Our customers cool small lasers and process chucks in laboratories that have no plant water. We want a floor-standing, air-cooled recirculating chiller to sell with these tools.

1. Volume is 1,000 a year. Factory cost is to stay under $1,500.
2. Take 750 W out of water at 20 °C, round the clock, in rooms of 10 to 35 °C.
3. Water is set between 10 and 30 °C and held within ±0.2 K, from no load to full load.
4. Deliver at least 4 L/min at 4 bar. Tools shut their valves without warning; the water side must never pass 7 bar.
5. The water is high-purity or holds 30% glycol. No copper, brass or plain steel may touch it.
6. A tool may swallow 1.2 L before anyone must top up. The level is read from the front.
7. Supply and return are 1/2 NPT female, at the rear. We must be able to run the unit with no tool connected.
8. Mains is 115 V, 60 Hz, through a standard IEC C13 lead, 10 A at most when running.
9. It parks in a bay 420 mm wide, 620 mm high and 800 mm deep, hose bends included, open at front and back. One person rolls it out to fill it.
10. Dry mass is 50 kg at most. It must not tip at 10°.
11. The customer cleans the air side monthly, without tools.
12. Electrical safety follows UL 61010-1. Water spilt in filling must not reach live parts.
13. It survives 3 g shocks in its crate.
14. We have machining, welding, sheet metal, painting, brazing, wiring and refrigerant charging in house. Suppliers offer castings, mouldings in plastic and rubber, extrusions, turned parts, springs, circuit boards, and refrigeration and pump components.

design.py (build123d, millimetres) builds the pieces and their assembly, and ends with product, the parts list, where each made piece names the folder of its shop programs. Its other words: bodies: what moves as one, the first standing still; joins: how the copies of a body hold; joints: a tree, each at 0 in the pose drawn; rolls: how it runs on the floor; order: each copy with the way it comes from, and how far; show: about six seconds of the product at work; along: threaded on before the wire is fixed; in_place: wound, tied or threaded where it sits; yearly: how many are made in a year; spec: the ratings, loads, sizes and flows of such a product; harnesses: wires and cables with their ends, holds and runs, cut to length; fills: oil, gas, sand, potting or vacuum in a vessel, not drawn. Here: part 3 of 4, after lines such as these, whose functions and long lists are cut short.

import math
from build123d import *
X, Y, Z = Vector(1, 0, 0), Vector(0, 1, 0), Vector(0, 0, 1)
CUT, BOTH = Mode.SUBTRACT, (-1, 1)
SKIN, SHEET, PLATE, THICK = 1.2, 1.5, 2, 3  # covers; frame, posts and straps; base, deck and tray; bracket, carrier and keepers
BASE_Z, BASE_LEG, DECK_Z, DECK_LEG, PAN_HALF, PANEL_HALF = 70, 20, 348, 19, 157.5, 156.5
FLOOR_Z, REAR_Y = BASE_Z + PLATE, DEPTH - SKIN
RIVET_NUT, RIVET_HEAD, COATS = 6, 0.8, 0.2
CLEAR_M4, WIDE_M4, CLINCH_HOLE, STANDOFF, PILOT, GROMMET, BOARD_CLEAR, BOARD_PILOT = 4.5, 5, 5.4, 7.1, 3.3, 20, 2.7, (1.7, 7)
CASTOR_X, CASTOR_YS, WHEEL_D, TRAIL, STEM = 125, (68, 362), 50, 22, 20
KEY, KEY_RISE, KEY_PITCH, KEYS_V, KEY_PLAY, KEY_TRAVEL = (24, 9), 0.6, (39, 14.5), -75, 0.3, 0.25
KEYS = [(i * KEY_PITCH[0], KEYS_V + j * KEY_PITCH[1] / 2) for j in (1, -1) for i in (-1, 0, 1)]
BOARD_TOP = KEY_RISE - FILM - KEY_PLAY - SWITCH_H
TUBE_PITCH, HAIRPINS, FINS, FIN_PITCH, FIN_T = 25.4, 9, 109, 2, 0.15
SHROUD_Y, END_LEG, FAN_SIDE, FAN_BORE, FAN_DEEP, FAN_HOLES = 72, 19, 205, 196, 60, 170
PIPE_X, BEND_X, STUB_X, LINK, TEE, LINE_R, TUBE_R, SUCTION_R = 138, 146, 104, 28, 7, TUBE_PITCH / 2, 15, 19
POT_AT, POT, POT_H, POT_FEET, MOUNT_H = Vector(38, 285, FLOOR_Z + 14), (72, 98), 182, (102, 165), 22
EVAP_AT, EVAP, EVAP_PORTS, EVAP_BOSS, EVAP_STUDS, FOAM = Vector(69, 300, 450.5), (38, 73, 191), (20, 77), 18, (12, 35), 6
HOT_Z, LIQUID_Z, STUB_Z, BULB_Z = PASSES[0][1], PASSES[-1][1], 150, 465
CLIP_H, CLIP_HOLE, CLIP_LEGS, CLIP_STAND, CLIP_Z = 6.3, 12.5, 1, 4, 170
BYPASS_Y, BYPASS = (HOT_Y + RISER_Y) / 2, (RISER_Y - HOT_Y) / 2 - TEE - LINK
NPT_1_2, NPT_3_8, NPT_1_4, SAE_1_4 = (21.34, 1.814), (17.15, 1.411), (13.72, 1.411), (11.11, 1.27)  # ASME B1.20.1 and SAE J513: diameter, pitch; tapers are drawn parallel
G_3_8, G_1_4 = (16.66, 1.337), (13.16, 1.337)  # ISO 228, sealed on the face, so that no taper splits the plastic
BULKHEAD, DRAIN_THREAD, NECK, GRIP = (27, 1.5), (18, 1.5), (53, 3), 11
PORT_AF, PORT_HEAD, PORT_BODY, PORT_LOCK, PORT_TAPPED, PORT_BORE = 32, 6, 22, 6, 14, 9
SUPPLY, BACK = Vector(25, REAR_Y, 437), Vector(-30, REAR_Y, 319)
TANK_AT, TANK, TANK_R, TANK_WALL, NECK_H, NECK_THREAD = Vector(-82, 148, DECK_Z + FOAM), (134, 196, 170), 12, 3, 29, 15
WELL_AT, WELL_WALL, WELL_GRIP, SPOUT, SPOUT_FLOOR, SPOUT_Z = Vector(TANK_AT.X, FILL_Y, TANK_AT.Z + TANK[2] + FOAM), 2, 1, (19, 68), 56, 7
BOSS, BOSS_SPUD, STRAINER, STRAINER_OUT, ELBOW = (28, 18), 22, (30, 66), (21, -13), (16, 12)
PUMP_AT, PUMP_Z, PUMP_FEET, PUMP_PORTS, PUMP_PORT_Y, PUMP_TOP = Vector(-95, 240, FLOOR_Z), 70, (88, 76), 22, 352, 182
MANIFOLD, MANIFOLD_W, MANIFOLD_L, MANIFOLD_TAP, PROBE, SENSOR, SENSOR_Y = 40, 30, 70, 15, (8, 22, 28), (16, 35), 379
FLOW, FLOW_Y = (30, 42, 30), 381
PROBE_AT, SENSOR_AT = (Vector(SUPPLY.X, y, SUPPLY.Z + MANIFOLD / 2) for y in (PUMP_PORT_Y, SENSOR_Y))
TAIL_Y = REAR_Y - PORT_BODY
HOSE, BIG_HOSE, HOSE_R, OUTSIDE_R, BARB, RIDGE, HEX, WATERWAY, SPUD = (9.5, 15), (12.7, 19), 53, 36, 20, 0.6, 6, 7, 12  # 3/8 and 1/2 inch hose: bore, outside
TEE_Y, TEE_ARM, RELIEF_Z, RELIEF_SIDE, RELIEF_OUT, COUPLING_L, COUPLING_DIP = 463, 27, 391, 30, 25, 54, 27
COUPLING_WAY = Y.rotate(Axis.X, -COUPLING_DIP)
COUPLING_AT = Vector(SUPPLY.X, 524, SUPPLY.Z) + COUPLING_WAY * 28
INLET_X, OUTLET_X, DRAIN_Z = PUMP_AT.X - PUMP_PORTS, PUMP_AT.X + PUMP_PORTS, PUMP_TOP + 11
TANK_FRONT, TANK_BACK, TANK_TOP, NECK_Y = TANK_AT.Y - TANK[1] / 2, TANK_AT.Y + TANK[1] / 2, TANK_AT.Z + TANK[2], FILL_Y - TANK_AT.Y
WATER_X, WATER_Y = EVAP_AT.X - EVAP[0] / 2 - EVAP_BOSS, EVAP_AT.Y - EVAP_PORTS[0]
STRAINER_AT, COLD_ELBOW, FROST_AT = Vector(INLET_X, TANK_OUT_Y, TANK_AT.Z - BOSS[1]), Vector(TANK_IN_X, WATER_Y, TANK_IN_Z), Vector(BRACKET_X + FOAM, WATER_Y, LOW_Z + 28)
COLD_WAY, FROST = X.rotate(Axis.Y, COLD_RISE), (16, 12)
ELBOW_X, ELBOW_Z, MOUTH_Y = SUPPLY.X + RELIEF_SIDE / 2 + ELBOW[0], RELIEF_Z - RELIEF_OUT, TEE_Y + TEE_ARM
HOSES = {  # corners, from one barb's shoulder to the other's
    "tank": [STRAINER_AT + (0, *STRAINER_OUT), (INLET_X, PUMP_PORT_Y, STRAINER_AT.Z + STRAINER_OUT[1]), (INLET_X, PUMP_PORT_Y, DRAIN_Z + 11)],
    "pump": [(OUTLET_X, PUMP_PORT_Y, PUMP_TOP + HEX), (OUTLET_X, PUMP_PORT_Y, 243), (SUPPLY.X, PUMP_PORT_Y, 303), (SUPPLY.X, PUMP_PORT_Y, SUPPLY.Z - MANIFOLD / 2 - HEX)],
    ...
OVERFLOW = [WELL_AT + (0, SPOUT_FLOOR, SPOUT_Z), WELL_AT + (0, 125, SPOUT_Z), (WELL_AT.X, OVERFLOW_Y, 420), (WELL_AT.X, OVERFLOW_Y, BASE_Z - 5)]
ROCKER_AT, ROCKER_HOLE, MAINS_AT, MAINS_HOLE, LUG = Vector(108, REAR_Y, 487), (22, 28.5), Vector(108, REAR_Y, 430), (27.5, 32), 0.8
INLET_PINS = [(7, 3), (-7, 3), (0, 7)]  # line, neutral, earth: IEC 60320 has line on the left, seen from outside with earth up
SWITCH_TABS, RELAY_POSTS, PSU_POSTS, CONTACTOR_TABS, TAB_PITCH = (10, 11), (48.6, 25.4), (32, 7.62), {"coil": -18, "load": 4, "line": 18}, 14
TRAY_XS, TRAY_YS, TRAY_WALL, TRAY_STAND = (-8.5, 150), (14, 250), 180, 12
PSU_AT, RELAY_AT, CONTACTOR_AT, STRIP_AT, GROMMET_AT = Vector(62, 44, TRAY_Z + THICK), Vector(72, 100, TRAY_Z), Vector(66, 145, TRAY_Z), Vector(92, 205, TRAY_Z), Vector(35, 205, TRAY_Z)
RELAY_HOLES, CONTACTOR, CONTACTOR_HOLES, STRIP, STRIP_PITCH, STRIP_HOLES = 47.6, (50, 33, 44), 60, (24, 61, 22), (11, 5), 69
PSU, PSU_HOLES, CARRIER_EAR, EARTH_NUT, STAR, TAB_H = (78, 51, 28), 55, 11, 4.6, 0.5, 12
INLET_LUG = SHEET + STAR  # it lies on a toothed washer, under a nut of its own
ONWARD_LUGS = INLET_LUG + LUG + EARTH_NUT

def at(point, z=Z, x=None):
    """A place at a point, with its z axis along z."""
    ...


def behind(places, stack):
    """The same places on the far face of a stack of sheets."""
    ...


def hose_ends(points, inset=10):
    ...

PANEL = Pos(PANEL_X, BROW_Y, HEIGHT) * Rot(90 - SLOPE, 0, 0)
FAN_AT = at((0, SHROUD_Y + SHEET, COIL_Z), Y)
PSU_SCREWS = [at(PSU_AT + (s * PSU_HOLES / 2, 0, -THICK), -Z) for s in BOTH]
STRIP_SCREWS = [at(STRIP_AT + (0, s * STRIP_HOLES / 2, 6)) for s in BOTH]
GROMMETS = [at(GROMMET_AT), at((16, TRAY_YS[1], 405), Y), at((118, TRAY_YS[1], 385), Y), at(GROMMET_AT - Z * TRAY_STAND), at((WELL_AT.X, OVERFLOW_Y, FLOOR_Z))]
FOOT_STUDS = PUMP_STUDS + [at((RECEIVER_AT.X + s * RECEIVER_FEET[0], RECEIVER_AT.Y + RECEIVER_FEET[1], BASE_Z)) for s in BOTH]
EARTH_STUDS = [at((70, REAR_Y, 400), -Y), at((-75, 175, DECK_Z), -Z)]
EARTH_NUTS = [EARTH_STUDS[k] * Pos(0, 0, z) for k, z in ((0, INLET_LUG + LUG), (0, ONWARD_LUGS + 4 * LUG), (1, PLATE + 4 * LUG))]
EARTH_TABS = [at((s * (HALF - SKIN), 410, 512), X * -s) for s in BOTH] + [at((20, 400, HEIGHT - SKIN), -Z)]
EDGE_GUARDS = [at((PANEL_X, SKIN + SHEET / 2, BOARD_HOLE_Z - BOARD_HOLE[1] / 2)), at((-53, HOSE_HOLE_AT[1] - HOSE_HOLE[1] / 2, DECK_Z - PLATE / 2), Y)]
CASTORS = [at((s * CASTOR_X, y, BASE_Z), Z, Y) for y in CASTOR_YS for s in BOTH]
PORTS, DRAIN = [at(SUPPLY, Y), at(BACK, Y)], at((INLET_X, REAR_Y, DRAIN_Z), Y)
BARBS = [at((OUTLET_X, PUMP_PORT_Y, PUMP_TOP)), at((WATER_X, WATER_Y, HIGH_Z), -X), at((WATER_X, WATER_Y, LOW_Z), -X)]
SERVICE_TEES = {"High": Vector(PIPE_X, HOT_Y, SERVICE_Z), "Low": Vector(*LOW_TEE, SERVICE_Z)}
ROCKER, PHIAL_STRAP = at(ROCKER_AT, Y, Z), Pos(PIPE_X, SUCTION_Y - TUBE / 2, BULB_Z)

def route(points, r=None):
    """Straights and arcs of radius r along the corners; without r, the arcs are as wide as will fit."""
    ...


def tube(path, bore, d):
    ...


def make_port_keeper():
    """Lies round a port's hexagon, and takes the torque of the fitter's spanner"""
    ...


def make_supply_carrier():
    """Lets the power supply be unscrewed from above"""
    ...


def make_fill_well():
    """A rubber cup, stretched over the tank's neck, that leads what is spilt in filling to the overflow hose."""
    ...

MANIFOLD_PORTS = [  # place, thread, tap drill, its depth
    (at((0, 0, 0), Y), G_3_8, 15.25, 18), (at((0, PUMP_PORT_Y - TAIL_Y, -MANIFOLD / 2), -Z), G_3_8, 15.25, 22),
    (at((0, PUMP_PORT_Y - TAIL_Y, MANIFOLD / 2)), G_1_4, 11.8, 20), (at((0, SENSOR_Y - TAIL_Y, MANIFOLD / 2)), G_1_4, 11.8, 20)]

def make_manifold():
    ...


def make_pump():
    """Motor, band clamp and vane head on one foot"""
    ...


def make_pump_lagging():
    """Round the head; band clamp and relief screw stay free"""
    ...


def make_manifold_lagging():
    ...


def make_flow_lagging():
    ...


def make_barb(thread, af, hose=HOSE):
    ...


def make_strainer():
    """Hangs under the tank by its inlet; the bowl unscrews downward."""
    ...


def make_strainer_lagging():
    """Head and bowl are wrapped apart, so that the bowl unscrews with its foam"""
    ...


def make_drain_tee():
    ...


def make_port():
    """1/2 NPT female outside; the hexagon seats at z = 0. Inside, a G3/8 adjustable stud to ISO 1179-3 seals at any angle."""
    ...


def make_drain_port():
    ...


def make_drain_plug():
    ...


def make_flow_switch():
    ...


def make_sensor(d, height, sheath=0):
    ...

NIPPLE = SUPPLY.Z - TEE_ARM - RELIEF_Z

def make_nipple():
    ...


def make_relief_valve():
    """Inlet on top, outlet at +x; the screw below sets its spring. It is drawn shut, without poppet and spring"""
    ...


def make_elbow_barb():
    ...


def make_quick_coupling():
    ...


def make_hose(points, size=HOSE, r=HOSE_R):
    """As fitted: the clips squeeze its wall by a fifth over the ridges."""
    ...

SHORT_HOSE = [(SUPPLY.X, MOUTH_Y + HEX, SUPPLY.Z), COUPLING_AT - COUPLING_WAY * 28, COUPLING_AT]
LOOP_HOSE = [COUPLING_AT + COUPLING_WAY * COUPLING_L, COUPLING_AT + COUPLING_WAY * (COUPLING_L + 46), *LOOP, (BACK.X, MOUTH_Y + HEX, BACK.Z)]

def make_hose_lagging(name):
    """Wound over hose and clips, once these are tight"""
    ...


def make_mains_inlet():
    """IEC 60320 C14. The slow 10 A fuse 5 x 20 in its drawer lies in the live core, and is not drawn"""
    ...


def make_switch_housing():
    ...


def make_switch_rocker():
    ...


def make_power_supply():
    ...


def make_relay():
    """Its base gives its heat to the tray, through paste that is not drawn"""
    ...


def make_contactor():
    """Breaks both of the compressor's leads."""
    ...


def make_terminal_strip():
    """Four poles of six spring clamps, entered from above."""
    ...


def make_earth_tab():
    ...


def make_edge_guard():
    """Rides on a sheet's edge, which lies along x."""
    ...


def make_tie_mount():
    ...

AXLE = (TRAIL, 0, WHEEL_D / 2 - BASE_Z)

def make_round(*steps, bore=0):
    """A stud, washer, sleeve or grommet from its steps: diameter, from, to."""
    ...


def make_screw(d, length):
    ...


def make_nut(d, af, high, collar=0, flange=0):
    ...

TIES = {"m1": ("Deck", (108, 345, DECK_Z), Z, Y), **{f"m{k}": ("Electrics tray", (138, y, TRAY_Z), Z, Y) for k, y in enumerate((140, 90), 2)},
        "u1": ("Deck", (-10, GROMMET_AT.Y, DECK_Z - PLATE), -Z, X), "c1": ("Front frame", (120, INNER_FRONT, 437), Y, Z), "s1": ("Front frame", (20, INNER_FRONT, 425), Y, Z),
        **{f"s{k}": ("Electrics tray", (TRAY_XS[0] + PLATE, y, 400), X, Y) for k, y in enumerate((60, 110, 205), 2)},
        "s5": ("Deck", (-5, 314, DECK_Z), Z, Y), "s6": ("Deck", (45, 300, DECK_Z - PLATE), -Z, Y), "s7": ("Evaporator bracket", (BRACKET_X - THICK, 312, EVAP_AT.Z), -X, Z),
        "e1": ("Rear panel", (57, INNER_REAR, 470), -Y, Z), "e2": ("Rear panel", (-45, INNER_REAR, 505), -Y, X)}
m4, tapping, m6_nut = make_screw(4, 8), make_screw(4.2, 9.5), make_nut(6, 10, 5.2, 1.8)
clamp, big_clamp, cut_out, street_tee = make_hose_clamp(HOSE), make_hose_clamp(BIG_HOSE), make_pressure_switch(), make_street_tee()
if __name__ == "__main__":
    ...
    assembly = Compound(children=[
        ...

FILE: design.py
        Pos(WELL_AT) * make_fill_well(),  # Fill well-1
        Location() * tube(route(OVERFLOW, HOSE_R), *HOSE),  # Overflow hose-1
        Pos(STRAINER_AT) * make_strainer(),  # Strainer-1
        Pos(STRAINER_AT) * make_strainer_lagging(),  # Strainer lagging-1
        Pos(PUMP_AT) * make_pump(),  # Pump-1
        Pos(PUMP_AT) * make_pump_lagging(),  # Head lagging-1
        *[p * make_round((6, 0, 15)) for p in FOOT_STUDS],  # Foot stud
        *[p * Pos(0, 0, PLATE + 3) * m6_nut for p in FOOT_STUDS],  # Foot nut
        *[p * make_barb(NPT_3_8, 19) for p in BARBS],  # Hose barb
        at(PROBE_AT - Z * MANIFOLD, -Z) * make_barb(G_3_8, 22),  # Manifold barb-1
        Pos(INLET_X, PUMP_PORT_Y, DRAIN_Z) * make_drain_tee(),  # Drain tee-1
        DRAIN * make_drain_port(),  # Drain port-1
        DRAIN * make_drain_plug(),  # Drain plug-1
        *[p * make_nut(DRAIN_THREAD[0], 24, 5) for p in behind([DRAIN], SHEET)],  # Drain nut
        *[p * make_port() for p in PORTS],  # Port
        *[p * make_nut(BULKHEAD[0], 34, 8) for p in behind(PORTS, SHEET)],  # Port nut
        *[p * make_port_keeper() for p in PORTS],  # Port keeper
        Pos(SUPPLY.X, TAIL_Y, SUPPLY.Z) * make_manifold(),  # Manifold-1
        Pos(SUPPLY.X, TAIL_Y, SUPPLY.Z) * make_manifold_lagging(),  # Manifold lagging-1
        Pos(PROBE_AT) * make_sensor(*PROBE),  # Temperature probe-1
        Pos(SENSOR_AT) * make_sensor(*SENSOR),  # Pressure sensor-1
        Pos(BACK.X, FLOW_Y, BACK.Z) * make_flow_switch(),  # Flow switch-1
        Pos(BACK.X, TAIL_Y, BACK.Z) * make_flow_lagging(),  # Flow lagging-1
        Location() * make_hose(HOSES["tank"]),  # Tank hose-1
        Location() * make_hose(HOSES["pump"]),  # Pump hose-1
        Location() * make_hose(HOSES["return"]),  # Return hose-1
        Location() * make_hose(HOSES["cold"]),  # Cold hose-1
        Location() * make_hose(HOSES["drain"]),  # Drain hose-1
        Location() * make_hose(HOSES["sight"]),  # Sight hose-1
        Location() * make_hose(HOSES["bypass"], r=OUTSIDE_R),  # Bypass hose-1
        *[p * clamp for points in HOSES.values() for p in hose_ends(points)],  # Hose clamp
        Location() * make_hose_lagging("tank"),  # Intake lagging-1
        Location() * make_hose_lagging("pump"),  # Delivery lagging-1
        Location() * make_hose_lagging("return"),  # Return lagging-1
        Location() * make_hose_lagging("cold"),  # Cold lagging-1
        *[p * make_round((23 + 2 * FOAM, -9, HEX), bore=23) for p in BARBS[1:]],  # Barb lagging
        at((SUPPLY.X, TEE_Y, SUPPLY.Z), Y, -Z) * street_tee,  # Street tee-1
        at((BACK.X, TEE_Y, BACK.Z), Y, Z) * street_tee,  # Street tee-2
        Pos(SUPPLY.X, TEE_Y, RELIEF_Z) * make_nipple(),  # Nipple-1
        Pos(SUPPLY.X, TEE_Y, RELIEF_Z) * make_relief_valve(),  # Relief valve-1
        Pos(ELBOW_X, TEE_Y, ELBOW_Z) * make_elbow_barb(),  # Elbow barb-1
        at(COLD_ELBOW, COLD_WAY, Y) * make_elbow_barb(),  # Elbow barb-2
        Pos(BACK.X, TEE_Y, BACK.Z + TEE_ARM) * make_barb(NPT_1_2, 22),  # Bypass barb-1
        *[at((p.X, MOUTH_Y, p.Z), Y) * make_barb(NPT_1_2, 22, BIG_HOSE) for p in (SUPPLY, BACK)],  # Loop barb
        Location() * make_hose(SHORT_HOSE, BIG_HOSE, OUTSIDE_R),  # Short hose-1
        at(COUPLING_AT, COUPLING_WAY) * make_quick_coupling(),  # Quick coupling-1
        Location() * make_hose(LOOP_HOSE, BIG_HOSE, None),  # Loop hose-1
        *[p * big_clamp for p in hose_ends(SHORT_HOSE) + hose_ends(LOOP_HOSE)],  # Loop clamp
        at(MAINS_AT, Y, -X) * make_mains_inlet(),  # Mains inlet-1
        ROCKER * make_switch_housing(),  # Mains switch-1
        ROCKER * Pos(0, 0, 1.1) * Rot(0, -8, 0) * make_switch_rocker(),  # Switch rocker-1
        Location() * make_supply_carrier(),  # Supply carrier-1
        Pos(PSU_AT) * make_power_supply(),  # Power supply-1
        *[p * make_screw(3, 5) for p in PSU_SCREWS],  # Supply screw
        Pos(RELAY_AT) * make_relay(),  # Relay-1
        Pos(CONTACTOR_AT) * make_contactor(),  # Contactor-1
        Pos(STRIP_AT) * make_terminal_strip(),  # Terminal strip-1
        *[p * make_screw(2.9, 13) for p in STRIP_SCREWS],  # Strip screw
        *[p * make_round((25, 0, 2), (GROMMET, -PLATE, 0), (22.5, -PLATE - 2, -PLATE), bore=HOSE[1]) for p in GROMMETS],  # Cable grommet
        *[p * make_round((4, 0, 18)) for p in EARTH_STUDS],  # Earth stud
        EARTH_STUDS[0] * Pos(0, 0, SHEET) * make_round((8, 0, STAR), bore=4.3),  # Toothed washer-1
        *[p * make_nut(4, 7, EARTH_NUT, flange=10) for p in EARTH_NUTS],  # Earth nut
        *[p * make_earth_tab() for p in EARTH_TABS],  # Earth tab
        *[p * make_edge_guard() for p in EDGE_GUARDS],  # Edge guard
        *[at(*place) * make_tie_mount() for _, *place in TIES.values()],  # Tie mount
    ])

def threaded(*threads):
    """Each thread is male or not, has a size, and runs between two points or two heights on the axis."""
    listed = [{"male": male, "d": d, "pitch": pitch, "from": a if isinstance(a, tuple) else (0, 0, a), "to": b if isinstance(b, tuple) else (0, 0, b)} for male, (d, pitch), a, b in threads]
    return {"threads": listed} if listed else {}


def made(material, finish, *names, **more):
    return {n: {"folder": n.lower().replace(" ", "_"), "material": material, "finish": finish, **more} for n in names}


def bought(what, material, finish, grams, *threads, **more):
    return {"bought": what, "material": material, "finish": finish, "grams": grams, **threaded(*threads), **more}


def standard(what, *names):
    return {n: {"bought": what} for n in names}


def copies(name, count, first=1):
    return [f"{name}-{k}" for k in range(first, first + count)]


def put(names, way, travel=30):
    return {"put": [names] if isinstance(names, str) else names, "from": way, "travel": travel}


def first(name):
    return {"put": [name]}


def group(name, *steps):
    return {"group": name, "steps": list(steps)}


def chain(kind, *names):
    return [[a, b, kind] for a, b in zip(names, names[1:])]


def each(kind, host, names):
    return [[n, host, kind] for n in names]


def with_clamps(hose):
    return group(hose.lower(), first(hose), {"put": CLAMPS[hose], "along": hose})


def hose_steps(*names):
    return [step for n in names for step in (with_clamps(n), {"put": [f"@{n.lower()}"], "in_place": "threaded"})]


def mounts(sheet, way):
    return [f"Tie mount-{k}" for k, (on, _, facing, _) in enumerate(TIES.values(), 1) if (on, facing) == (sheet, way)]


def wound(*names):
    return [{"put": [n], "in_place": "wound"} for n in names]


def end(on, by, point, out, row=Y, pitch=3, **more):
    return {"on": on, "by": by, "at": point, "out": out, "row": row, "pitch": pitch, **more}


def relay_end(side):
    middle = RELAY_AT + (side * RELAY_POSTS[0] / 2, 0, 15)
    return end("Relay-1", "fork M4" if side > 0 else "fork M3", middle + Y * 7.5, X * side, pins={pin: middle + Y * s * RELAY_POSTS[1] / 2 for pin, s in zip("12", BOTH)})


def contactor_end(tabs):
    return end("Contactor-1", "spade 6.3", CONTACTOR_AT + (CONTACTOR_TABS[tabs], 0, CONTACTOR[2] + TAB_H - 4), Z, pitch=TAB_PITCH)


def supply_end(middle):
    return end("Power supply-1", "fork M3", PSU_AT + (PSU_POSTS[0], middle * PSU_POSTS[1], 15), X, pitch=PSU_POSTS[1])


def strip_end(side):
    """One row, with one wire to a clamp: 1 to 3 feed pump and fan, 4 to 6 are line, 7 to 9 neutral, 10 to 12 earth."""
    mouth = STRIP_AT + (side * STRIP_PITCH[0] / 2, 0, STRIP[2])
    return end("Terminal strip-1", "ferrule", mouth, Z, pins={str(k): mouth + Y * (k - 6.5) * STRIP_PITCH[1] for k in range(1, 13)})


def earth_end(stud, height, out):
    place = EARTH_STUDS[stud - 1] * Pos(0, 0, height)
    return end(f"Earth stud-{stud}", "ring M4", place.position, out, Plane(place).z_dir)


def tab_end(k):
    tip = Plane(EARTH_TABS[k - 1]).offset(TAB_H - 4)
    return end(f"Earth tab-{k}", "spade 6.3", tip.origin, tip.z_dir, tip.x_dir)


def header(ref, **more):
    return {"board": "Controller board-1", "ref": ref, **more}


def sleeved(*via):
    return {"via": via, "cover": "braid"}


def harness(name, ends, runs, wires, after="Bezel screw-1", **breakouts):
    passed = [stop for run in runs for stop in (run["via"] if isinstance(run, dict) else run)]
    holds = {tie: {"tie": f"Tie mount-{k}", "at": Vector(point) + facing * 8, "along": along}
             for k, (tie, (_, point, facing, along)) in enumerate(TIES.items(), 1) if tie in passed}
    return {"name": name, "after": after, "ends": ends, "holds": holds | breakouts, "runs": runs, "wires": wires}


LIVE, NEUTRAL, EARTH = "AWG16 black", "AWG16 white", "AWG16 green-yellow"  # good for 12 A, behind the 10 A fuse
COVERS, MOTORS = ("right", "top", "left"), ("compressor", "pump", "fan")
HARNESSES = [
    harness("Inlet",
            {"inlet": end("Mains inlet-1", "spade 6.3", MAINS_AT + (0, -28, 4), -Y, X, pins={str(k): MAINS_AT + (x, -28, z) for k, (x, z) in enumerate(INLET_PINS, 1)}),
             "switch": end("Mains switch-1", "spade 6.3", ROCKER_AT - Y * 22, -Y, X, SWITCH_TABS[1]),
             "earth": earth_end(1, INLET_LUG, Z)},
            [["inlet", 75, "switch"], ["inlet", 95, "earth"]],
            [["L in", "inlet.1", "switch.2", LIVE, 7.5], ["N in", "inlet.2", "switch.1", NEUTRAL, 7.5], ["PE", "inlet.3", "earth.1", EARTH]],
            after="Mains switch-1"),
    harness("Bonding",
            {**{f"{cover} ring": earth_end(1, ONWARD_LUGS + k * LUG, Z.rotate(Axis.Y, 65 - 40 * k)) for k, cover in enumerate(COVERS, 1)}, "left": tab_end(1), "right": tab_end(2), "top": tab_end(3)},
            [*[[f"{cover} ring", 70, "e1"] for cover in COVERS], ["e1", 125, "e2", 145, "left"], ["e1", 150, "right"], ["e1", 130, "top"]],
            [["PE", f"{cover} ring.1", f"{cover}.1", EARTH] for cover in COVERS]),
    harness("Mains",
            {"switch": end("Mains switch-1", "spade 6.3", ROCKER_AT + (0, -22, SWITCH_TABS[0]), -Y, X, SWITCH_TABS[1]),
             "earth": earth_end(1, ONWARD_LUGS, X), "strip": strip_end(1), "relay": relay_end(1), "supply": supply_end(1)},
            [sleeved("switch", 190, (108, 358, 470), (108, 372, 385), "m1"), ["earth", 110, "m1"],
             sleeved("m1", 215, (112, 305, DECK_Z + 8), tuple(GROMMETS[2].position), (118, 215, 425), "strip"),
             ["strip", 135, (125, 185, 420), "m2", 52, "m3", 60, "supply"], ["m2", 55, "relay"]],
            [["L", "switch.2", "strip.6", LIVE, 7.5], ["L", "strip.4", "relay.2", LIVE, 2.9], ["L", "strip.5", "supply.3", LIVE, 0.3],
             ["N", "switch.1", "strip.9", NEUTRAL, 7.5], ["N", "strip.7", "supply.2", NEUTRAL, 0.3],
             ["PE", "earth.1", "strip.11", EARTH], ["PE", "strip.10", "supply.1", EARTH], ["L run", "relay.1", "strip.3", "AWG16 orange", 2.9]]),
    harness("Motors",  # the fan runs with the pump, and so goes on cooling the condenser after a cut-out has opened
            {"strip": strip_end(-1), "line": contactor_end("line"), "load": contactor_end("load"),
             **{f"{name} ring": earth_end(2, PLATE + k * LUG, X.rotate(Axis.Z, 100 - 35 * k)) for k, name in enumerate(("strip", *MOTORS))},
             "compressor": end("Compressor-1", "lead", POT_AT + (-20, -POT[1] - 16, 90), -X, Z),
             "fan": end("Fan housing-1", "lead", FAN_AT.position + (-66, FAN_DEEP, 66), Y, X),
             "pump": end("Pump-1", "lead", PUMP_AT + (0, -40, PUMP_Z + 73), Z)},
            [["strip", 95, "line"], ["strip", 70, "fork"], ["load", 100, "fork"], ["fork", 100, tuple(GROMMETS[0].position), tuple(GROMMETS[3].position), "u1"],
             sleeved("u1", 170, "pump"), sleeved("u1", 130, "fan"), sleeved("u1", 215, (-35, 172, 250), "compressor"), *[["u1", 100, f"{name} ring"] for name in ("strip", *MOTORS)]],
            [["L", "strip.5", "line.1", LIVE, 4.3], ["N", "strip.7", "line.2", NEUTRAL, 4.3],
             ["L cool", "load.1", "compressor.1", "AWG16 red", 4.3], ["N cool", "load.2", "compressor.2", NEUTRAL, 4.3],
             ["L run", "strip.2", "pump.1", LIVE, 2.4], ["N", "strip.8", "pump.2", NEUTRAL, 2.4], ["L run", "strip.3", "fan.1", LIVE, 0.5], ["N", "strip.9", "fan.2", NEUTRAL, 0.5],
             ["PE", "strip.10", "strip ring.1", EARTH], *[["PE", f"{name} ring.1", f"{name}.3", EARTH] for name in MOTORS]],
            fork={"at": GROMMET_AT + Z * 35, "along": Z}),
    harness("Supply", {"board": header("J1"), "supply": supply_end(-1.5)}, [["board", 95, "c1", 80, "supply"]],
            [["VIN", "board.1", "supply.1", "AWG22 red", 0.5], ["GND", "board.2", "supply.2", "AWG22 black", 0.5]]),
    harness("Signals",
            {"relays": header("J2"), "water": header("J3", fitted_in_place=True), "gas": header("J4", fitted_in_place=True), "pump": relay_end(-1), "cool": contactor_end("coil"),
             "frost": end("Frost thermostat-1", "lead", FROST_AT - X * FROST[1], -X),
             "probe": end("Temperature probe-1", "lead", PROBE_AT + Z * PROBE[1], Z, X, 2), "pressure": end("Pressure sensor-1", "lead", SENSOR_AT + Z * SENSOR[1], Z, X, 2),
             "flow": end("Flow switch-1", "lead", (BACK.X + FLOW[0] / 2, FLOW_Y, BACK.Z + 5), X), "valve": end("Hot gas valve-1", "lead", (PIPE_X - 50, BYPASS_Y, HOT_Z), -X),
             **{side.lower(): end(f"{side} pressure switch-1", "spade 6.3", tee - X * 50, -X, pitch=11) for side, tee in SERVICE_TEES.items()}},
            [["water", 100, "s1"], ["gas", 100, "s1"], ["relays", 135, "s1"], sleeved("s1", 70, "s2"), ["s2", 52, "s3"], ["s2", 70, "pump"], ["s3", 85, "cool"],
             sleeved("s3", 97, "s4", 150, tuple(GROMMETS[1].position), (5, 290, 395), "s5", 110, (0, 345, 347), "s6"), sleeved("s5", 120, "s7", 75, "probe"), sleeved("s7", 115, "pressure"),
             ["s5", 90, "frost"], ["s5", 95, (0, 360, 352), "flow"], ["s6", 135, "high"], ["s6", 75, "valve"], ["s6", 145, "low"]],
            [[net, a, b, f"AWG22 {colour}", amps] for net, a, b, colour, amps in (
                ("+24V", "relays.1", "pump.1", "red", 0.02), ("PUMP_LOW", "relays.2", "pump.2", "brown", 0.02), ("SAFE", "relays.3", "cool.1", "violet", 0.08), ("COMP_LOW", "relays.4", "cool.2", "grey", 0.08),
                ("RTD", "water.1", "probe.1", "white", 0.01), ("GND", "water.2", "probe.2", "black", 0.01),
                ("+5V", "water.3", "pressure.1", "orange", 0.01), ("P_IN", "water.4", "pressure.2", "yellow", 0.01), ("GND", "water.5", "pressure.3", "black", 0.01),
                ("FLOW_IN", "water.6", "flow.1", "blue", 0.01), ("GND", "water.7", "flow.2", "black", 0.01),
                ("+24V", "gas.1", "valve.1", "red", 0.42), ("VALVE_LOW", "gas.2", "valve.2", "brown", 0.42),
                ("+24V", "gas.4", "high.1", "red", 0.08), ("HIGH_OK", "high.2", "low.1", "pink", 0.08), ("LOW_OK", "low.2", "frost.1", "pink", 0.08), ("SAFE", "gas.5", "frost.2", "violet", 0.08))])]

IVORY, POWDER, YELLOW_ZINC, SS316, S355 = "#d6cfbf plastic", "#cfcbc0 paint", "#b9a465 metal", "stainless steel 316", "structural steel S355"
NORMAL = Plane(PANEL).z_dir
HOSE_JOINS = {"Tank hose-1": ("Strainer-1", "Drain tee-1"), "Pump hose-1": ("Hose barb-1", "Manifold barb-1"), "Return hose-1": ("Flow switch-1", "Hose barb-2"),
              "Cold hose-1": ("Hose barb-3", "Elbow barb-2"), "Drain hose-1": ("Drain tee-1", "Drain port-1"), "Sight hose-1": ("Tank barb-1", "Tank barb-2"),
              "Bypass hose-1": ("Elbow barb-1", "Bypass barb-1"), "Short hose-1": ("Loop barb-1", "Quick coupling-1"), "Loop hose-1": ("Quick coupling-1", "Loop barb-2")}
CLAMPS = {hose: (copies("Hose clamp", 14) + copies("Loop clamp", 4))[2 * k:2 * k + 2] for k, hose in enumerate(HOSE_JOINS)}
SHAKEN = [n for name, count in (("Fan", 4), ("Strap", 4), ("Bracket", 2), ("Carrier", 2), ("Relay", 4), ("Tray", 4), ("Stay", 1), ("Clip", 2), ("Keeper", 4)) for n in copies(f"{name} screw", count)]
LOCKED_IN = [n for name, count in (("Shroud nut", 4), ("Deck nut", 6), ("Tray nut", 6), ("Tray standoff", 4), ("Stay nut", 1), ("Clip standoff", 2), ("Keeper nut", 4)) for n in copies(name, count)]
LAGGED = {  # what it lies on, grams
    "Evaporator pad": ("Evaporator-1", 8), "Evaporator lagging": ("Evaporator-1", 18), "Suction lagging": ("Suction line-1", 6), "Loop lagging": ("Suction loop-1", 7),
    "Feed lagging": ("Feed line-1", 1), "Valve lagging": ("Expansion valve-1", 2), "Tee lagging": ("Low service tee-1", 1.5), "Tank lagging": ("Tank-1", 70),
    "Head lagging": ("Pump-1", 7), "Manifold lagging": ("Manifold-1", 5), "Flow lagging": ("Flow switch-1", 3), "Intake lagging": ("Tank hose-1", 6),
    "Delivery lagging": ("Pump hose-1", 7), "Return lagging": ("Return hose-1", 8), "Cold lagging": ("Cold hose-1", 4), "Barb lagging": ("Evaporator-1", 0.6),
    "Strainer lagging": ("Strainer-1", 4)}
WRAPPED = ("Tank-1", "Manifold-1", "Flow switch-1", "Strainer-1")  # glue doesn't take on these: the tape goes all round, and holds on itself
CASTOR_NAMES = [(kind, k) for kind in ("Brake castor", "Castor") for k in (1, 2)]
FAN, SWITCH, KEY_SWITCH = "mains axial fan 205 x 205 x 60 with guard, 115 V 45 W, 600 m3/h, thermally protected", "two-pole mains rocker switch 16 A, 1 hp at 125 V, snap-in, for a hole 28.5 x 22", "surface-mount key switch 6 x 6, 9.5 high, 1.6 N, 50 mA"

product = {
    "name": "Air-cooled recirculating chiller",
    "yearly": 1000,
    "pieces": {
        **made("steel DC01", YELLOW_ZINC, "Front frame", "Deck", "Post", "Evaporator bracket", "Supply carrier", "Tank strap", "Port keeper"),
        **made("aluminium 5052-H32", "aluminium", "Electrics tray"),
        **made("rubber EPDM", "black rubber", "Fill well"),
        **made("steel DC01", POWDER, "Side panel", "Top cover", "Fill hatch"),
        **made(S355, YELLOW_ZINC, "Base pan"), **made(S355, POWDER, "Rear panel"),  # castors and ports lever on these two
        **made("galvanised steel DX51D", "zinc steel", "Left end plate", "Right end plate", "Fan shroud"),
        **made("ABS V0", IVORY, "Bezel", "Grille"),
        **made("PET", "#dedad2 plastic", "Badge"),
        **made("PET", "#dedad2 plastic", "Keypad", flexible=True),
        **made("PC", "#383236 plastic", "Display filter"),
        **made("FR4", "green plastic", "Controller board"),
        **made("aluminium 3003-H14", "#26282a metal", "Fin pack"),
        **made("copper", "copper", "Hairpin tube", set=True),
        **made("copper", "copper", "Return bend", "Discharge line", "Condenser line", "Liquid line", "Receiver line", "Liquid riser", "Feed line", "Suction line", "Suction loop", "Link tube"),
        **made("HDPE", "black plastic", "Tank", **threaded((True, NECK, (0, NECK_Y, TANK[2] + NECK_H), (0, NECK_Y, TANK[2] + NECK_H - NECK_THREAD)))),
        **made("PP", "black plastic", "Tank cap", **threaded((False, NECK, -13.5, 0))),
        **made("acetal (POM)", "white plastic", "Manifold", **threaded(*[(False, size, tuple(p.position), tuple((p * Pos(0, 0, -MANIFOLD_TAP)).position)) for p, size, _, _ in MANIFOLD_PORTS])),
        **standard("ISO7045 M4x8", "Front screw", "Hatch screw", "Strap screw", "Bracket screw", "Relay screw", "Carrier screw", "Tray screw", "Stay screw", "Clip screw", "Keeper screw"),
        **standard(f"STANDOFF M4x{TRAY_STAND}", "Tray standoff"), **standard(f"STANDOFF M4x{CLIP_STAND}", "Clip standoff"), **standard("ISO7045 M4x10", "Fan screw"), **standard("ISO7045 M4x12", "Rear screw"),
        **standard("CLINCH M4", "Front nut", "Hatch nut", "Shroud nut", "Deck nut", "Tray nut", "Stay nut", "Keeper nut"),
        **standard("ISO7040 M6", "Mount nut", "Foot nut", "Bracket nut"), **standard("ISO7040 M10", "Castor nut"),
        "Castor washer": bought("large washer ISO 7093 M10", "mild steel", "zinc steel", 12),
        "Rear nut": bought("blind rivet nut M4, knurled, flat head, for a 6 mm hole", "mild steel", "zinc steel", 1.3, (False, (4, 0.7), RIVET_HEAD, -8)),
        "Earth nut": bought("serrated flange nut M4, class 8, zinc plated", "mild steel", "zinc steel", 1.5, (False, (4, 0.7), 0, EARTH_NUT)),
        "Toothed washer": bought("serrated lock washer DIN 6798 A 4.3", "spring steel", "zinc steel", 0.15),
        "Earth tab": bought("weld-on earth tab 6.3 x 0.8", "mild steel", "copper", 1),
        **standard("TAPPING 2.2x8", "Board screw"), **standard("TAPPING 2.9x13", "Strip screw"), **standard("ISO7045 M3x5", "Supply screw"),
        **standard("TAPPING 4.8x13", "Bezel screw"), **standard("TAPPING 4.2x9.5", "Condenser screw", "Base screw", "Deck screw", "Post screw"),
        **standard("STUD M4x10", "Cover stud"), **standard("STUD M4x18", "Earth stud"), **standard("STUD M6x35", "Mount stud"), **standard("STUD M6x15", "Foot stud"),
        "Ball stud": bought("ball stud 5.2, self-tapping 4.8 x 10", "mild steel", "zinc steel", 2.6, (True, (4.8, -1.6), 0, -10)),
        "Stud clip": bought("snap-in spring clip for ball stud 5.2, hole 8", "spring steel", "blackened steel", 0.5, flexible=True),
        **{f"{kind} {part}": bought(f"apparatus castor 70 high, rubber wheel 50, stem M10 x {STEM}, {brake}40 kg", *data) for kind, brake in (("Brake castor", "brake, "), ("Castor", ""))
           for part, data in (("head", ("zinc steel", "zinc steel", 37, (True, (10, 1.5), 0, STEM))), ("fork", ("zinc steel", "zinc steel", 65)), ("wheel", ("rubber", "black rubber", 32)))},
        "Compressor": bought("hermetic piston compressor R134a, 8 cm3, 115 V 60 Hz 420 W, with start relay and overload protector", "mild steel S235", "black paint", 10400),
        "Mount grommet": bought("compressor mounting grommet 28 x 22", "rubber EPDM", "black rubber", 11),
        "Mount sleeve": bought("spacer sleeve 9 x 6.4 x 22", "mild steel", "zinc steel", 5),
        "Mount washer": bought("large washer ISO 7093 M6", "mild steel", "zinc steel", 3),
        "Fan housing": bought(FAN, "aluminium", "black paint", 1200), "Fan impeller": bought(FAN, "mild steel", "black paint", 500),
        "Evaporator": bought("nickel-brazed plate heat exchanger 73 x 191, 14 plates, 3/8 NPT and solder ports, 30 bar", SS316, "stainless", 1200,
                             *[(False, NPT_3_8, (WATER_X - EVAP_AT.X, -EVAP_PORTS[0], s * EVAP_PORTS[1]), (WATER_X - EVAP_AT.X + GRIP + 2, -EVAP_PORTS[0], s * EVAP_PORTS[1])) for s in BOTH],
                             *[(True, (6, 1), (-EVAP[0] / 2 - FOAM, EVAP_STUDS[0], s * EVAP_STUDS[1]), (-EVAP[0] / 2 - FOAM - 11, EVAP_STUDS[0], s * EVAP_STUDS[1])) for s in BOTH]),
        **{n: bought("self-adhesive closed-cell insulating foam tape 50 x 3, two layers", "foam", "black rubber", grams) for n, (_, grams) in LAGGED.items()},
        "Pipe clip": bought("P-clip DIN 3016, band 12 x 0.5", "zinc steel", "zinc steel", 3, flexible=True),
        "Clip lining": bought("self-fusing silicone tape 14 x 0.5, four turns", "silicone", "black rubber", 1),
        "Frost thermostat": bought("sealed bimetal thermostat 16 mm with leads, opens under 2 C, closes at 7 C, 1 A", "aluminium", "black plastic", 6),
        "Sensing strap": bought("copper strap 12 x 0.4 for an expansion valve's phial", "copper", "copper", 2, flexible=True),
        "Copper tee": bought("wrought copper solder tee 5/16", "copper", "copper", 10),
        "Reducing tee": bought("wrought copper solder tee 3/8 x 5/16 x 5/16", "copper", "copper", 10),
        **{n: bought(f"refrigerant access tee {size}, two 1/4 SAE valves, one capped", "brass", "brass", 70, (True, SAE_1_4, (-10, 0, 0), (-22, 0, 0))) for n, size in (("High service tee", "5/16"), ("Low service tee", "3/8"))},
        **{n: bought(f"refrigerant pressure switch, opens {when}, 1/4 SAE", "brass", "brass", 45, (False, SAE_1_4, 0, 9)) for n, when in (("High pressure switch", "over 18 bar gauge"), ("Low pressure switch", "under 1.3 bar gauge"))},
        "Receiver drier": bought("horizontal liquid receiver 0.2 L with filter drier, 50 x 120, on a foot, 3/8 and 5/16 solder, 31 bar", "mild steel S235", "black paint", 450),
        "Moisture indicator": bought("refrigerant moisture indicator with window, 5/16 solder", "brass", "brass", 70),
        "Expansion valve": bought("thermostatic expansion valve R134a, 1/4 ton, pressure-limiting charge MOP 12 C, 5/16 solder, with capillary and phial", "brass", "brass", 220),
        "Hot gas valve": bought("refrigerant solenoid valve, shut at rest, 24 V DC 10 W, 5/16 solder", "brass", "brass", 250),
        "Pump": bought("stainless rotary vane pump 4.9 L/min with 6.2 bar relief, on motor 115 V 190 W with thermal protector", SS316, "dark grey paint", 6800,
                       *[(False, NPT_3_8, (s * PUMP_PORTS, PUMP_PORT_Y - PUMP_AT.Y, PUMP_TOP - FLOOR_Z), (s * PUMP_PORTS, PUMP_PORT_Y - PUMP_AT.Y, PUMP_TOP - FLOOR_Z - GRIP - 2)) for s in BOTH]),
        "Tank barb": bought("spin-weld hose barb 3/8", "HDPE", "white plastic", 2),
        "Tank boss": bought("spin-weld boss 3/8 NPT female", "HDPE", "white plastic", 8, (False, NPT_3_8, BOSS[1], BOSS[1] - GRIP - 2)),
        "Strainer": bought("angle strainer with bowl, 100 mesh stainless screen, 3/8 NPT x 3/8 barb", "PP", "white plastic", 35, (True, NPT_3_8, 0, GRIP)),
        "Overflow hose": bought("EPDM hose 3/8 bore", "rubber EPDM", "black rubber", 70, tube=HOSE[1]),
        "Hose barb": bought("hose barb 3/8 x 3/8 NPT", SS316, "stainless", 35, (True, NPT_3_8, 0, -GRIP)),
        "Manifold barb": bought("hose barb 3/8 x G3/8 with captive EPDM seal", SS316, "stainless", 38, (True, G_3_8, 0, -GRIP)),
        "Bypass barb": bought("hose barb 3/8 x 1/2 NPT", SS316, "stainless", 50, (True, NPT_1_2, 0, -GRIP)),
        "Loop barb": bought("hose barb 1/2 x 1/2 NPT", SS316, "stainless", 48, (True, NPT_1_2, 0, -GRIP)),
        "Elbow barb": bought("elbow hose barb 3/8 x 3/8 NPT", "PP", "white plastic", 7, (True, NPT_3_8, (-16, 0, 0), (-16 - GRIP, 0, 0))),
        "Drain tee": bought("male run tee 3/8 NPT with two 3/8 barbs", SS316, "stainless", 85, (True, NPT_3_8, -11, -11 - GRIP)),
        "Drain port": bought("bulkhead hose barb 3/8 x 1/4 NPT female", SS316, "stainless", 27, (True, DRAIN_THREAD, 0, -12), (False, NPT_1_4, 4, -8)),
        "Drain plug": bought("hexagon socket pipe plug 1/4 NPT", SS316, "stainless", 10, (True, NPT_1_4, 4, -6)),
        "Drain nut": bought("bulkhead lock nut M18 x 1.5", "brass", "nickel", 10, (False, DRAIN_THREAD, 0, 5)),
        "Port": bought("bulkhead adapter 1/2 NPT female x G3/8 adjustable stud with lock nut and captive EPDM seal", SS316, "stainless", 100,
                       (False, NPT_1_2, PORT_HEAD, PORT_HEAD - PORT_TAPPED), (True, BULKHEAD, 0, PORT_LOCK - PORT_BODY), (True, G_3_8, -PORT_BODY, -PORT_BODY - GRIP)),
        "Port nut": bought("bulkhead lock nut M27 x 1.5", "brass", "nickel", 28, (False, BULKHEAD, 0, 8)),
        "Temperature probe": bought("temperature probe Pt1000, 3 x 28, G1/4 with captive EPDM seal", SS316, "stainless", 32, (True, G_1_4, 0, 1 - GRIP)),
        "Pressure sensor": bought("pressure transducer 0 to 10 bar, 5 V, G1/4 with captive EPDM seal", SS316, "stainless", 55, (True, G_1_4, 0, 1 - GRIP)),
        "Flow switch": bought("angle flow switch, reed contact, 2 L/min, G3/8 x 3/8 barb", "PP", "grey plastic", 45, (False, G_3_8, (0, TAIL_Y - FLOW_Y, 0), (0, TAIL_Y - FLOW_Y - GRIP - 2, 0))),
        "Street tee": bought("street tee 1/2 NPT", SS316, "stainless", 160, (True, NPT_1_2, -24, REAR_Y + PORT_HEAD - GRIP - TEE_Y), (False, NPT_1_2, TEE_ARM, TEE_ARM - GRIP - 2),
                             (False, NPT_1_2, (TEE_ARM, 0, 0), (TEE_ARM - GRIP - 2, 0, 0))),
        "Nipple": bought("reducing hexagon nipple 1/2 x 3/8 NPT", SS316, "stainless", 75, (True, NPT_3_8, 4, -GRIP), (True, NPT_1_2, 15, NIPPLE + GRIP)),
        "Relief valve": bought("adjustable relief valve 3/8 NPT, 3.5 to 6.2 bar", SS316, "stainless", 480, (False, NPT_3_8, 0, -GRIP - 2),
                               (False, NPT_3_8, (RELIEF_SIDE / 2, 0, -RELIEF_OUT), (RELIEF_SIDE / 2 - GRIP - 2, 0, -RELIEF_OUT))),
        "Quick coupling": bought("quick coupling with thumb latch, 1/2 barbs", "acetal (POM)", "black plastic", 35),
        **{n: bought("braided soft PVC hose 3/8 bore, 15 bar", "soft PVC", "#c9c9c0 plastic", grams, tube=HOSE[1])
           for n, grams in (("Tank hose", 36), ("Pump hose", 36), ("Return hose", 42), ("Cold hose", 16), ("Drain hose", 7), ("Bypass hose", 33))},
        "Sight hose": bought("clear soft PVC hose 3/8 bore", "soft PVC", "clear", 30, tube=HOSE[1]),
        **{n: bought("braided soft PVC hose 1/2 bore, 13 bar", "soft PVC", "#c9c9c0 plastic", grams, tube=BIG_HOSE[1]) for n, grams in (("Short hose", 11), ("Loop hose", 132))},
        "Hose clamp": bought("worm-drive hose clip 10 to 16", "stainless steel 304", "stainless", 8),
        "Loop clamp": bought("worm-drive hose clip 12 to 22", "stainless steel 304", "stainless", 9),
        "Mains inlet": bought("IEC appliance inlet C14, 10 A, with fuse, snap-in, 1.5 mm panel", "PA6", "black plastic", 17),
        "Mains switch": bought(SWITCH, "PA6", "black plastic", 11), "Switch rocker": bought(SWITCH, "PA6", "black plastic", 4),
        "Power supply": bought("enclosed power supply 24 V 25 W, 1.1 A, 78 x 51 x 28", "aluminium", "aluminium", 170, *[(False, (3, 0.5), (s * PSU_HOLES / 2, 0, 0), (s * PSU_HOLES / 2, 0, 2)) for s in BOTH]),
        "Relay": bought("solid state relay 25 A, 24 to 380 V AC, control 3 to 32 V DC", "aluminium", "white plastic", 103),
        "Contactor": bought("two-pole contactor 25 A, 1.5 hp at 120 V, coil 24 V DC 1.9 W, flange mount, tabs 6.3", "PBT-GF30", "black plastic", 90),
        "Terminal strip": bought("push-in terminal strip 76 x 24, 4 poles of 6 clamps, 2.5 mm2, 450 V, 24 A", "PA6", "white plastic", 50),
        "Cable grommet": bought("rubber grommet for a 20 mm hole, 20 x 15, 2 mm panel", "rubber", "black rubber", 2, flexible=True),
        "Edge guard": bought("self-adhesive U profile 5 x 8 for sheet of 1.5 to 2, 130 long", "rubber EPDM", "black rubber", 4.5),
        "Tie mount": bought("self-adhesive cable tie mount 19 x 19", "PA6", "white plastic", 1),
        "LED display": bought("red LED display, four digits of 14.2 mm, 2 V 20 mA", "PC", "red plastic", 9),
        "Key switch": bought(KEY_SWITCH, "PA6", "black plastic", 0.25), "Key plunger": bought(KEY_SWITCH, "acetal (POM)", "grey plastic", 0.09)},
    "bodies": {
        "cabinet": ["Base pan-1"], "impeller": ["Fan impeller-1"], "rocker": ["Switch rocker-1"],
        **{f"key {k}": [f"Key plunger-{k}"] for k in range(1, 7)},
        **{f"{part} {n}": [f"{kind} {part}-{k}"] for n, (kind, k) in enumerate(CASTOR_NAMES, 1) for part in ("fork", "wheel")}},
    "joints": [
        {"name": "fan", "type": "hinge", "on": "cabinet", "moves": "impeller", "at": (FAN_AT * Pos(0, 0, 27)).position, "axis": Y},
        {"name": "mains", "type": "hinge", "on": "cabinet", "moves": "rocker", "at": ROCKER_AT + Y * 1.1, "axis": X, "range": [0, 16]},
        *[{"name": f"key {k}", "type": "slide", "on": "cabinet", "moves": f"key {k}", "at": (PANEL * Pos(u, v, BOARD_TOP + 3)).position, "axis": -NORMAL, "range": [0, KEY_TRAVEL]} for k, (u, v) in enumerate(KEYS, 1)],
        *[{"name": f"swivel {n}", "type": "hinge", "on": "cabinet", "moves": f"fork {n}", "at": p.position, "axis": Z} for n, p in enumerate(CASTORS, 1)],
        *[{"name": f"wheel {n}", "type": "hinge", "on": f"fork {n}", "moves": f"wheel {n}", "at": (p * Pos(AXLE)).position, "axis": X} for n, p in enumerate(CASTORS, 1)]],
    "rolls": {"along": -Y, "wheels": [[f"wheel {n}", f"{kind} wheel-{k}"] for n, (kind, k) in enumerate(CASTOR_NAMES, 1)]},
    "joins": [
        *each("press", "Base pan-1", copies("Mount stud", 4) + copies("Foot stud", 6)),
        *each("press", "Front frame-1", copies("Front nut", 4) + copies("Cover stud", 2)),
        *each("press", "Rear panel-1", copies("Rear nut", 8) + copies("Keeper nut", 4) + ["Earth stud-1"]),
        *each("press", "Deck-1", copies("Deck nut", 6) + copies("Tray standoff", 4) + ["Earth stud-2"]),
        *each("press", "Electrics tray-1", copies("Tray nut", 6)), *each("press", "Post-2", copies("Clip standoff", 2)), ["Stay nut-1", "Evaporator bracket-1", "press"],
        *each("press", "Fan shroud-1", copies("Shroud nut", 4)), *each("press", "Top cover-1", copies("Hatch nut", 2)),
        *each("snap", "Front frame-1", copies("Stud clip", 6)), *[[f"Ball stud-{k}", f"Stud clip-{k}", "snap"] for k in range(1, 7)],
        *each("snap", "Rear panel-1", ["Mains inlet-1", "Mains switch-1"]),
        *each("snap", "Electrics tray-1", copies("Cable grommet", 3)), ["Cable grommet-4", "Deck-1", "snap"], ["Cable grommet-5", "Base pan-1", "snap"],
        *each("glue", "Bezel-1", ["Badge-1", "Keypad-1", "Display filter-1"]),
        *[[f"Tie mount-{k}", f"{sheet}-1", "glue"] for k, (sheet, *_) in enumerate(TIES.values(), 1)],
        ["Edge guard-1", "Front frame-1", "glue"], ["Edge guard-2", "Deck-1", "glue"], ["Frost thermostat-1", "Evaporator-1", "glue"],
        *[[screw, nut, "glue"] for screw, nut in zip(SHAKEN, LOCKED_IN)],  # thread locker
        *[[tab, cover, "weld"] for tab, cover in zip(copies("Earth tab", 3), copies("Side panel", 2) + ["Top cover-1"])],  # stud welded before coating
        *each("solder", "Controller board-1", ["LED display-1"] + copies("Key switch", 6)),
        *[join for host in ("Fin pack-1", "Left end plate-1", "Right end plate-1") for join in each("crimp", host, copies("Hairpin tube", HAIRPINS))],
        *[join for k in range(1, HAIRPINS) for join in chain("solder", f"Hairpin tube-{k}", f"Return bend-{k}", f"Hairpin tube-{k + 1}")],
        *chain("solder", "Compressor-1", "Discharge line-1", "High service tee-1", "Link tube-1", "Reducing tee-1", "Condenser line-1", "Hairpin tube-1"),
        *chain("solder", "Reducing tee-1", "Link tube-2", "Hot gas valve-1", "Link tube-3", "Copper tee-1"),
        *chain("solder", f"Hairpin tube-{HAIRPINS}", "Liquid line-1", "Receiver drier-1", "Receiver line-1", "Moisture indicator-1", "Liquid riser-1", "Expansion valve-1", "Link tube-4",
               "Copper tee-1", "Feed line-1", "Evaporator-1", "Suction line-1", "Low service tee-1", "Suction loop-1", "Compressor-1"),
        *[[f"{n}-1", host, "glue"] for n, (host, _) in LAGGED.items() if host not in WRAPPED], ["Barb lagging-2", "Evaporator-1", "glue"],
        *[join for k, line in enumerate(("Link tube-2", "Liquid riser-1"), 1) for join in ([f"Pipe clip-{k}", f"Clip lining-{k}", "clamp"], [f"Clip lining-{k}", line, "press"])],
        ["Sensing strap-1", "Suction line-1", "tie"],  # a band that its own screw draws tight
        *each("weld", "Tank-1", copies("Tank barb", 2) + copies("Tank boss", 2)),  # spin welded
        ["Fill well-1", "Tank-1", "press"], ["Overflow hose-1", "Fill well-1", "glue"],
        *[[barb, hose, "snap" if hose in ("Drain hose-1", "Sight hose-1") or (barb, hose) == ("Quick coupling-1", "Short hose-1") else "press"] for hose, ends in HOSE_JOINS.items() for barb in ends],
        *[join for hose, clips in CLAMPS.items() for join in each("clamp", hose, clips)]],
    "order": [
        group("condenser", first("Fin pack-1"), put("Left end plate-1", -X), put("Right end plate-1", X), put(copies("Hairpin tube", HAIRPINS), -X, 260), put(copies("Return bend", HAIRPINS - 1), X)),
        group("pipe set", first("Reducing tee-1"), put("Condenser line-1", -Y), put("Link tube-1", -Z), put("High service tee-1", -Z), put("Discharge line-1", -Z),
              put("Link tube-2", Y), put("Hot gas valve-1", Y), put("Link tube-3", Y), put("Copper tee-1", Y), put("Feed line-1", Z), put("Link tube-4", -Z),
              put("Expansion valve-1", -Z), put("Liquid riser-1", -Z), put("Moisture indicator-1", -Y), put("Receiver line-1", -Y)),
        group("suction", first("Low service tee-1"), put("Suction line-1", Z), put("Suction loop-1", -Z)),
        group("shroud", first("Fan shroud-1"), put(copies("Shroud nut", 4), -Y), put(["Fan housing-1", "Fan impeller-1"], Y), put(copies("Fan screw", 4), Y)),
        group("front", first("Front frame-1"), put(copies("Front nut", 4), Y), put(copies("Cover stud", 2) + copies("Stud clip", 6), -Y), put(mounts("Front frame", Y), Y), put("Edge guard-1", Z, 10),
              put("@condenser", Y), put(copies("Condenser screw", 4), -Y), put("@shroud", Y, 80), put(copies("Condenser screw", 4, 5), Y)),
        group("post", first("Post-2"), put(copies("Clip standoff", 2), -X)),
        group("evaporator", first("Evaporator-1"), put("Frost thermostat-1", -X), put("Evaporator pad-1", -X)),
        group("bracket", first("Evaporator bracket-1"), put("Stay nut-1", Y), put(mounts("Evaporator bracket", -X), -X)),
        group("deck", first("Deck-1"), put(copies("Deck nut", 6) + copies("Tray standoff", 4) + mounts("Deck", -Z), -Z), put(["Earth stud-2", "Cable grommet-4"], Z), put("@bracket", Z),
              put(copies("Bracket screw", 2), Z), put("@evaporator", X), put(copies("Bracket nut", 2), -X)),
        group("supply", first("Power supply-1"), put("Supply carrier-1", -Z), put(copies("Supply screw", 2), -Z)),
        group("tray", first("Electrics tray-1"), put(copies("Tray nut", 6), -Z), put(copies("Cable grommet", 2, 2), Y), put(mounts("Electrics tray", X), X), put("@supply", Z),
              put(["Cable grommet-1", "Terminal strip-1", "Relay-1", "Contactor-1"] + mounts("Electrics tray", Z), Z),
              put(copies("Carrier screw", 2) + copies("Relay screw", 4) + copies("Strip screw", 2), Z)),
        group("rear", first("Rear panel-1"), put(copies("Rear nut", 8), Y), put(copies("Keeper nut", 4), -Y), put(["Earth stud-1", "Mains inlet-1", "Drain port-1"] + copies("Port", 2), Y, 50),
              put(copies("Port keeper", 2), Y), put(copies("Keeper screw", 4), Y), put("Toothed washer-1", -Y), put(["Mains switch-1", "Switch rocker-1"], Y),
              put(["Earth nut-1", "Drain nut-1"] + copies("Port nut", 2) + mounts("Rear panel", -Y), -Y, 40), put("Drain plug-1", Y),
              put(["Manifold-1", "Flow switch-1"], -Y), put(["Temperature probe-1", "Pressure sensor-1"], Z, 40), put("Manifold barb-1", -Z), *wound("Manifold lagging-1", "Flow lagging-1")),
        with_clamps("Sight hose-1"),
        group("tank", first("Tank-1"), put(copies("Tank barb", 2), -Y), put("Tank boss-1", -Z), put("Tank boss-2", Y), put("Elbow barb-2", Y), *wound("Tank lagging-1"), put("@sight hose-1", -Y)),
        group("controller", first("Controller board-1"), put("LED display-1", NORMAL), *[put([f"Key switch-{k}", f"Key plunger-{k}"], NORMAL) for k in range(1, 7)]),
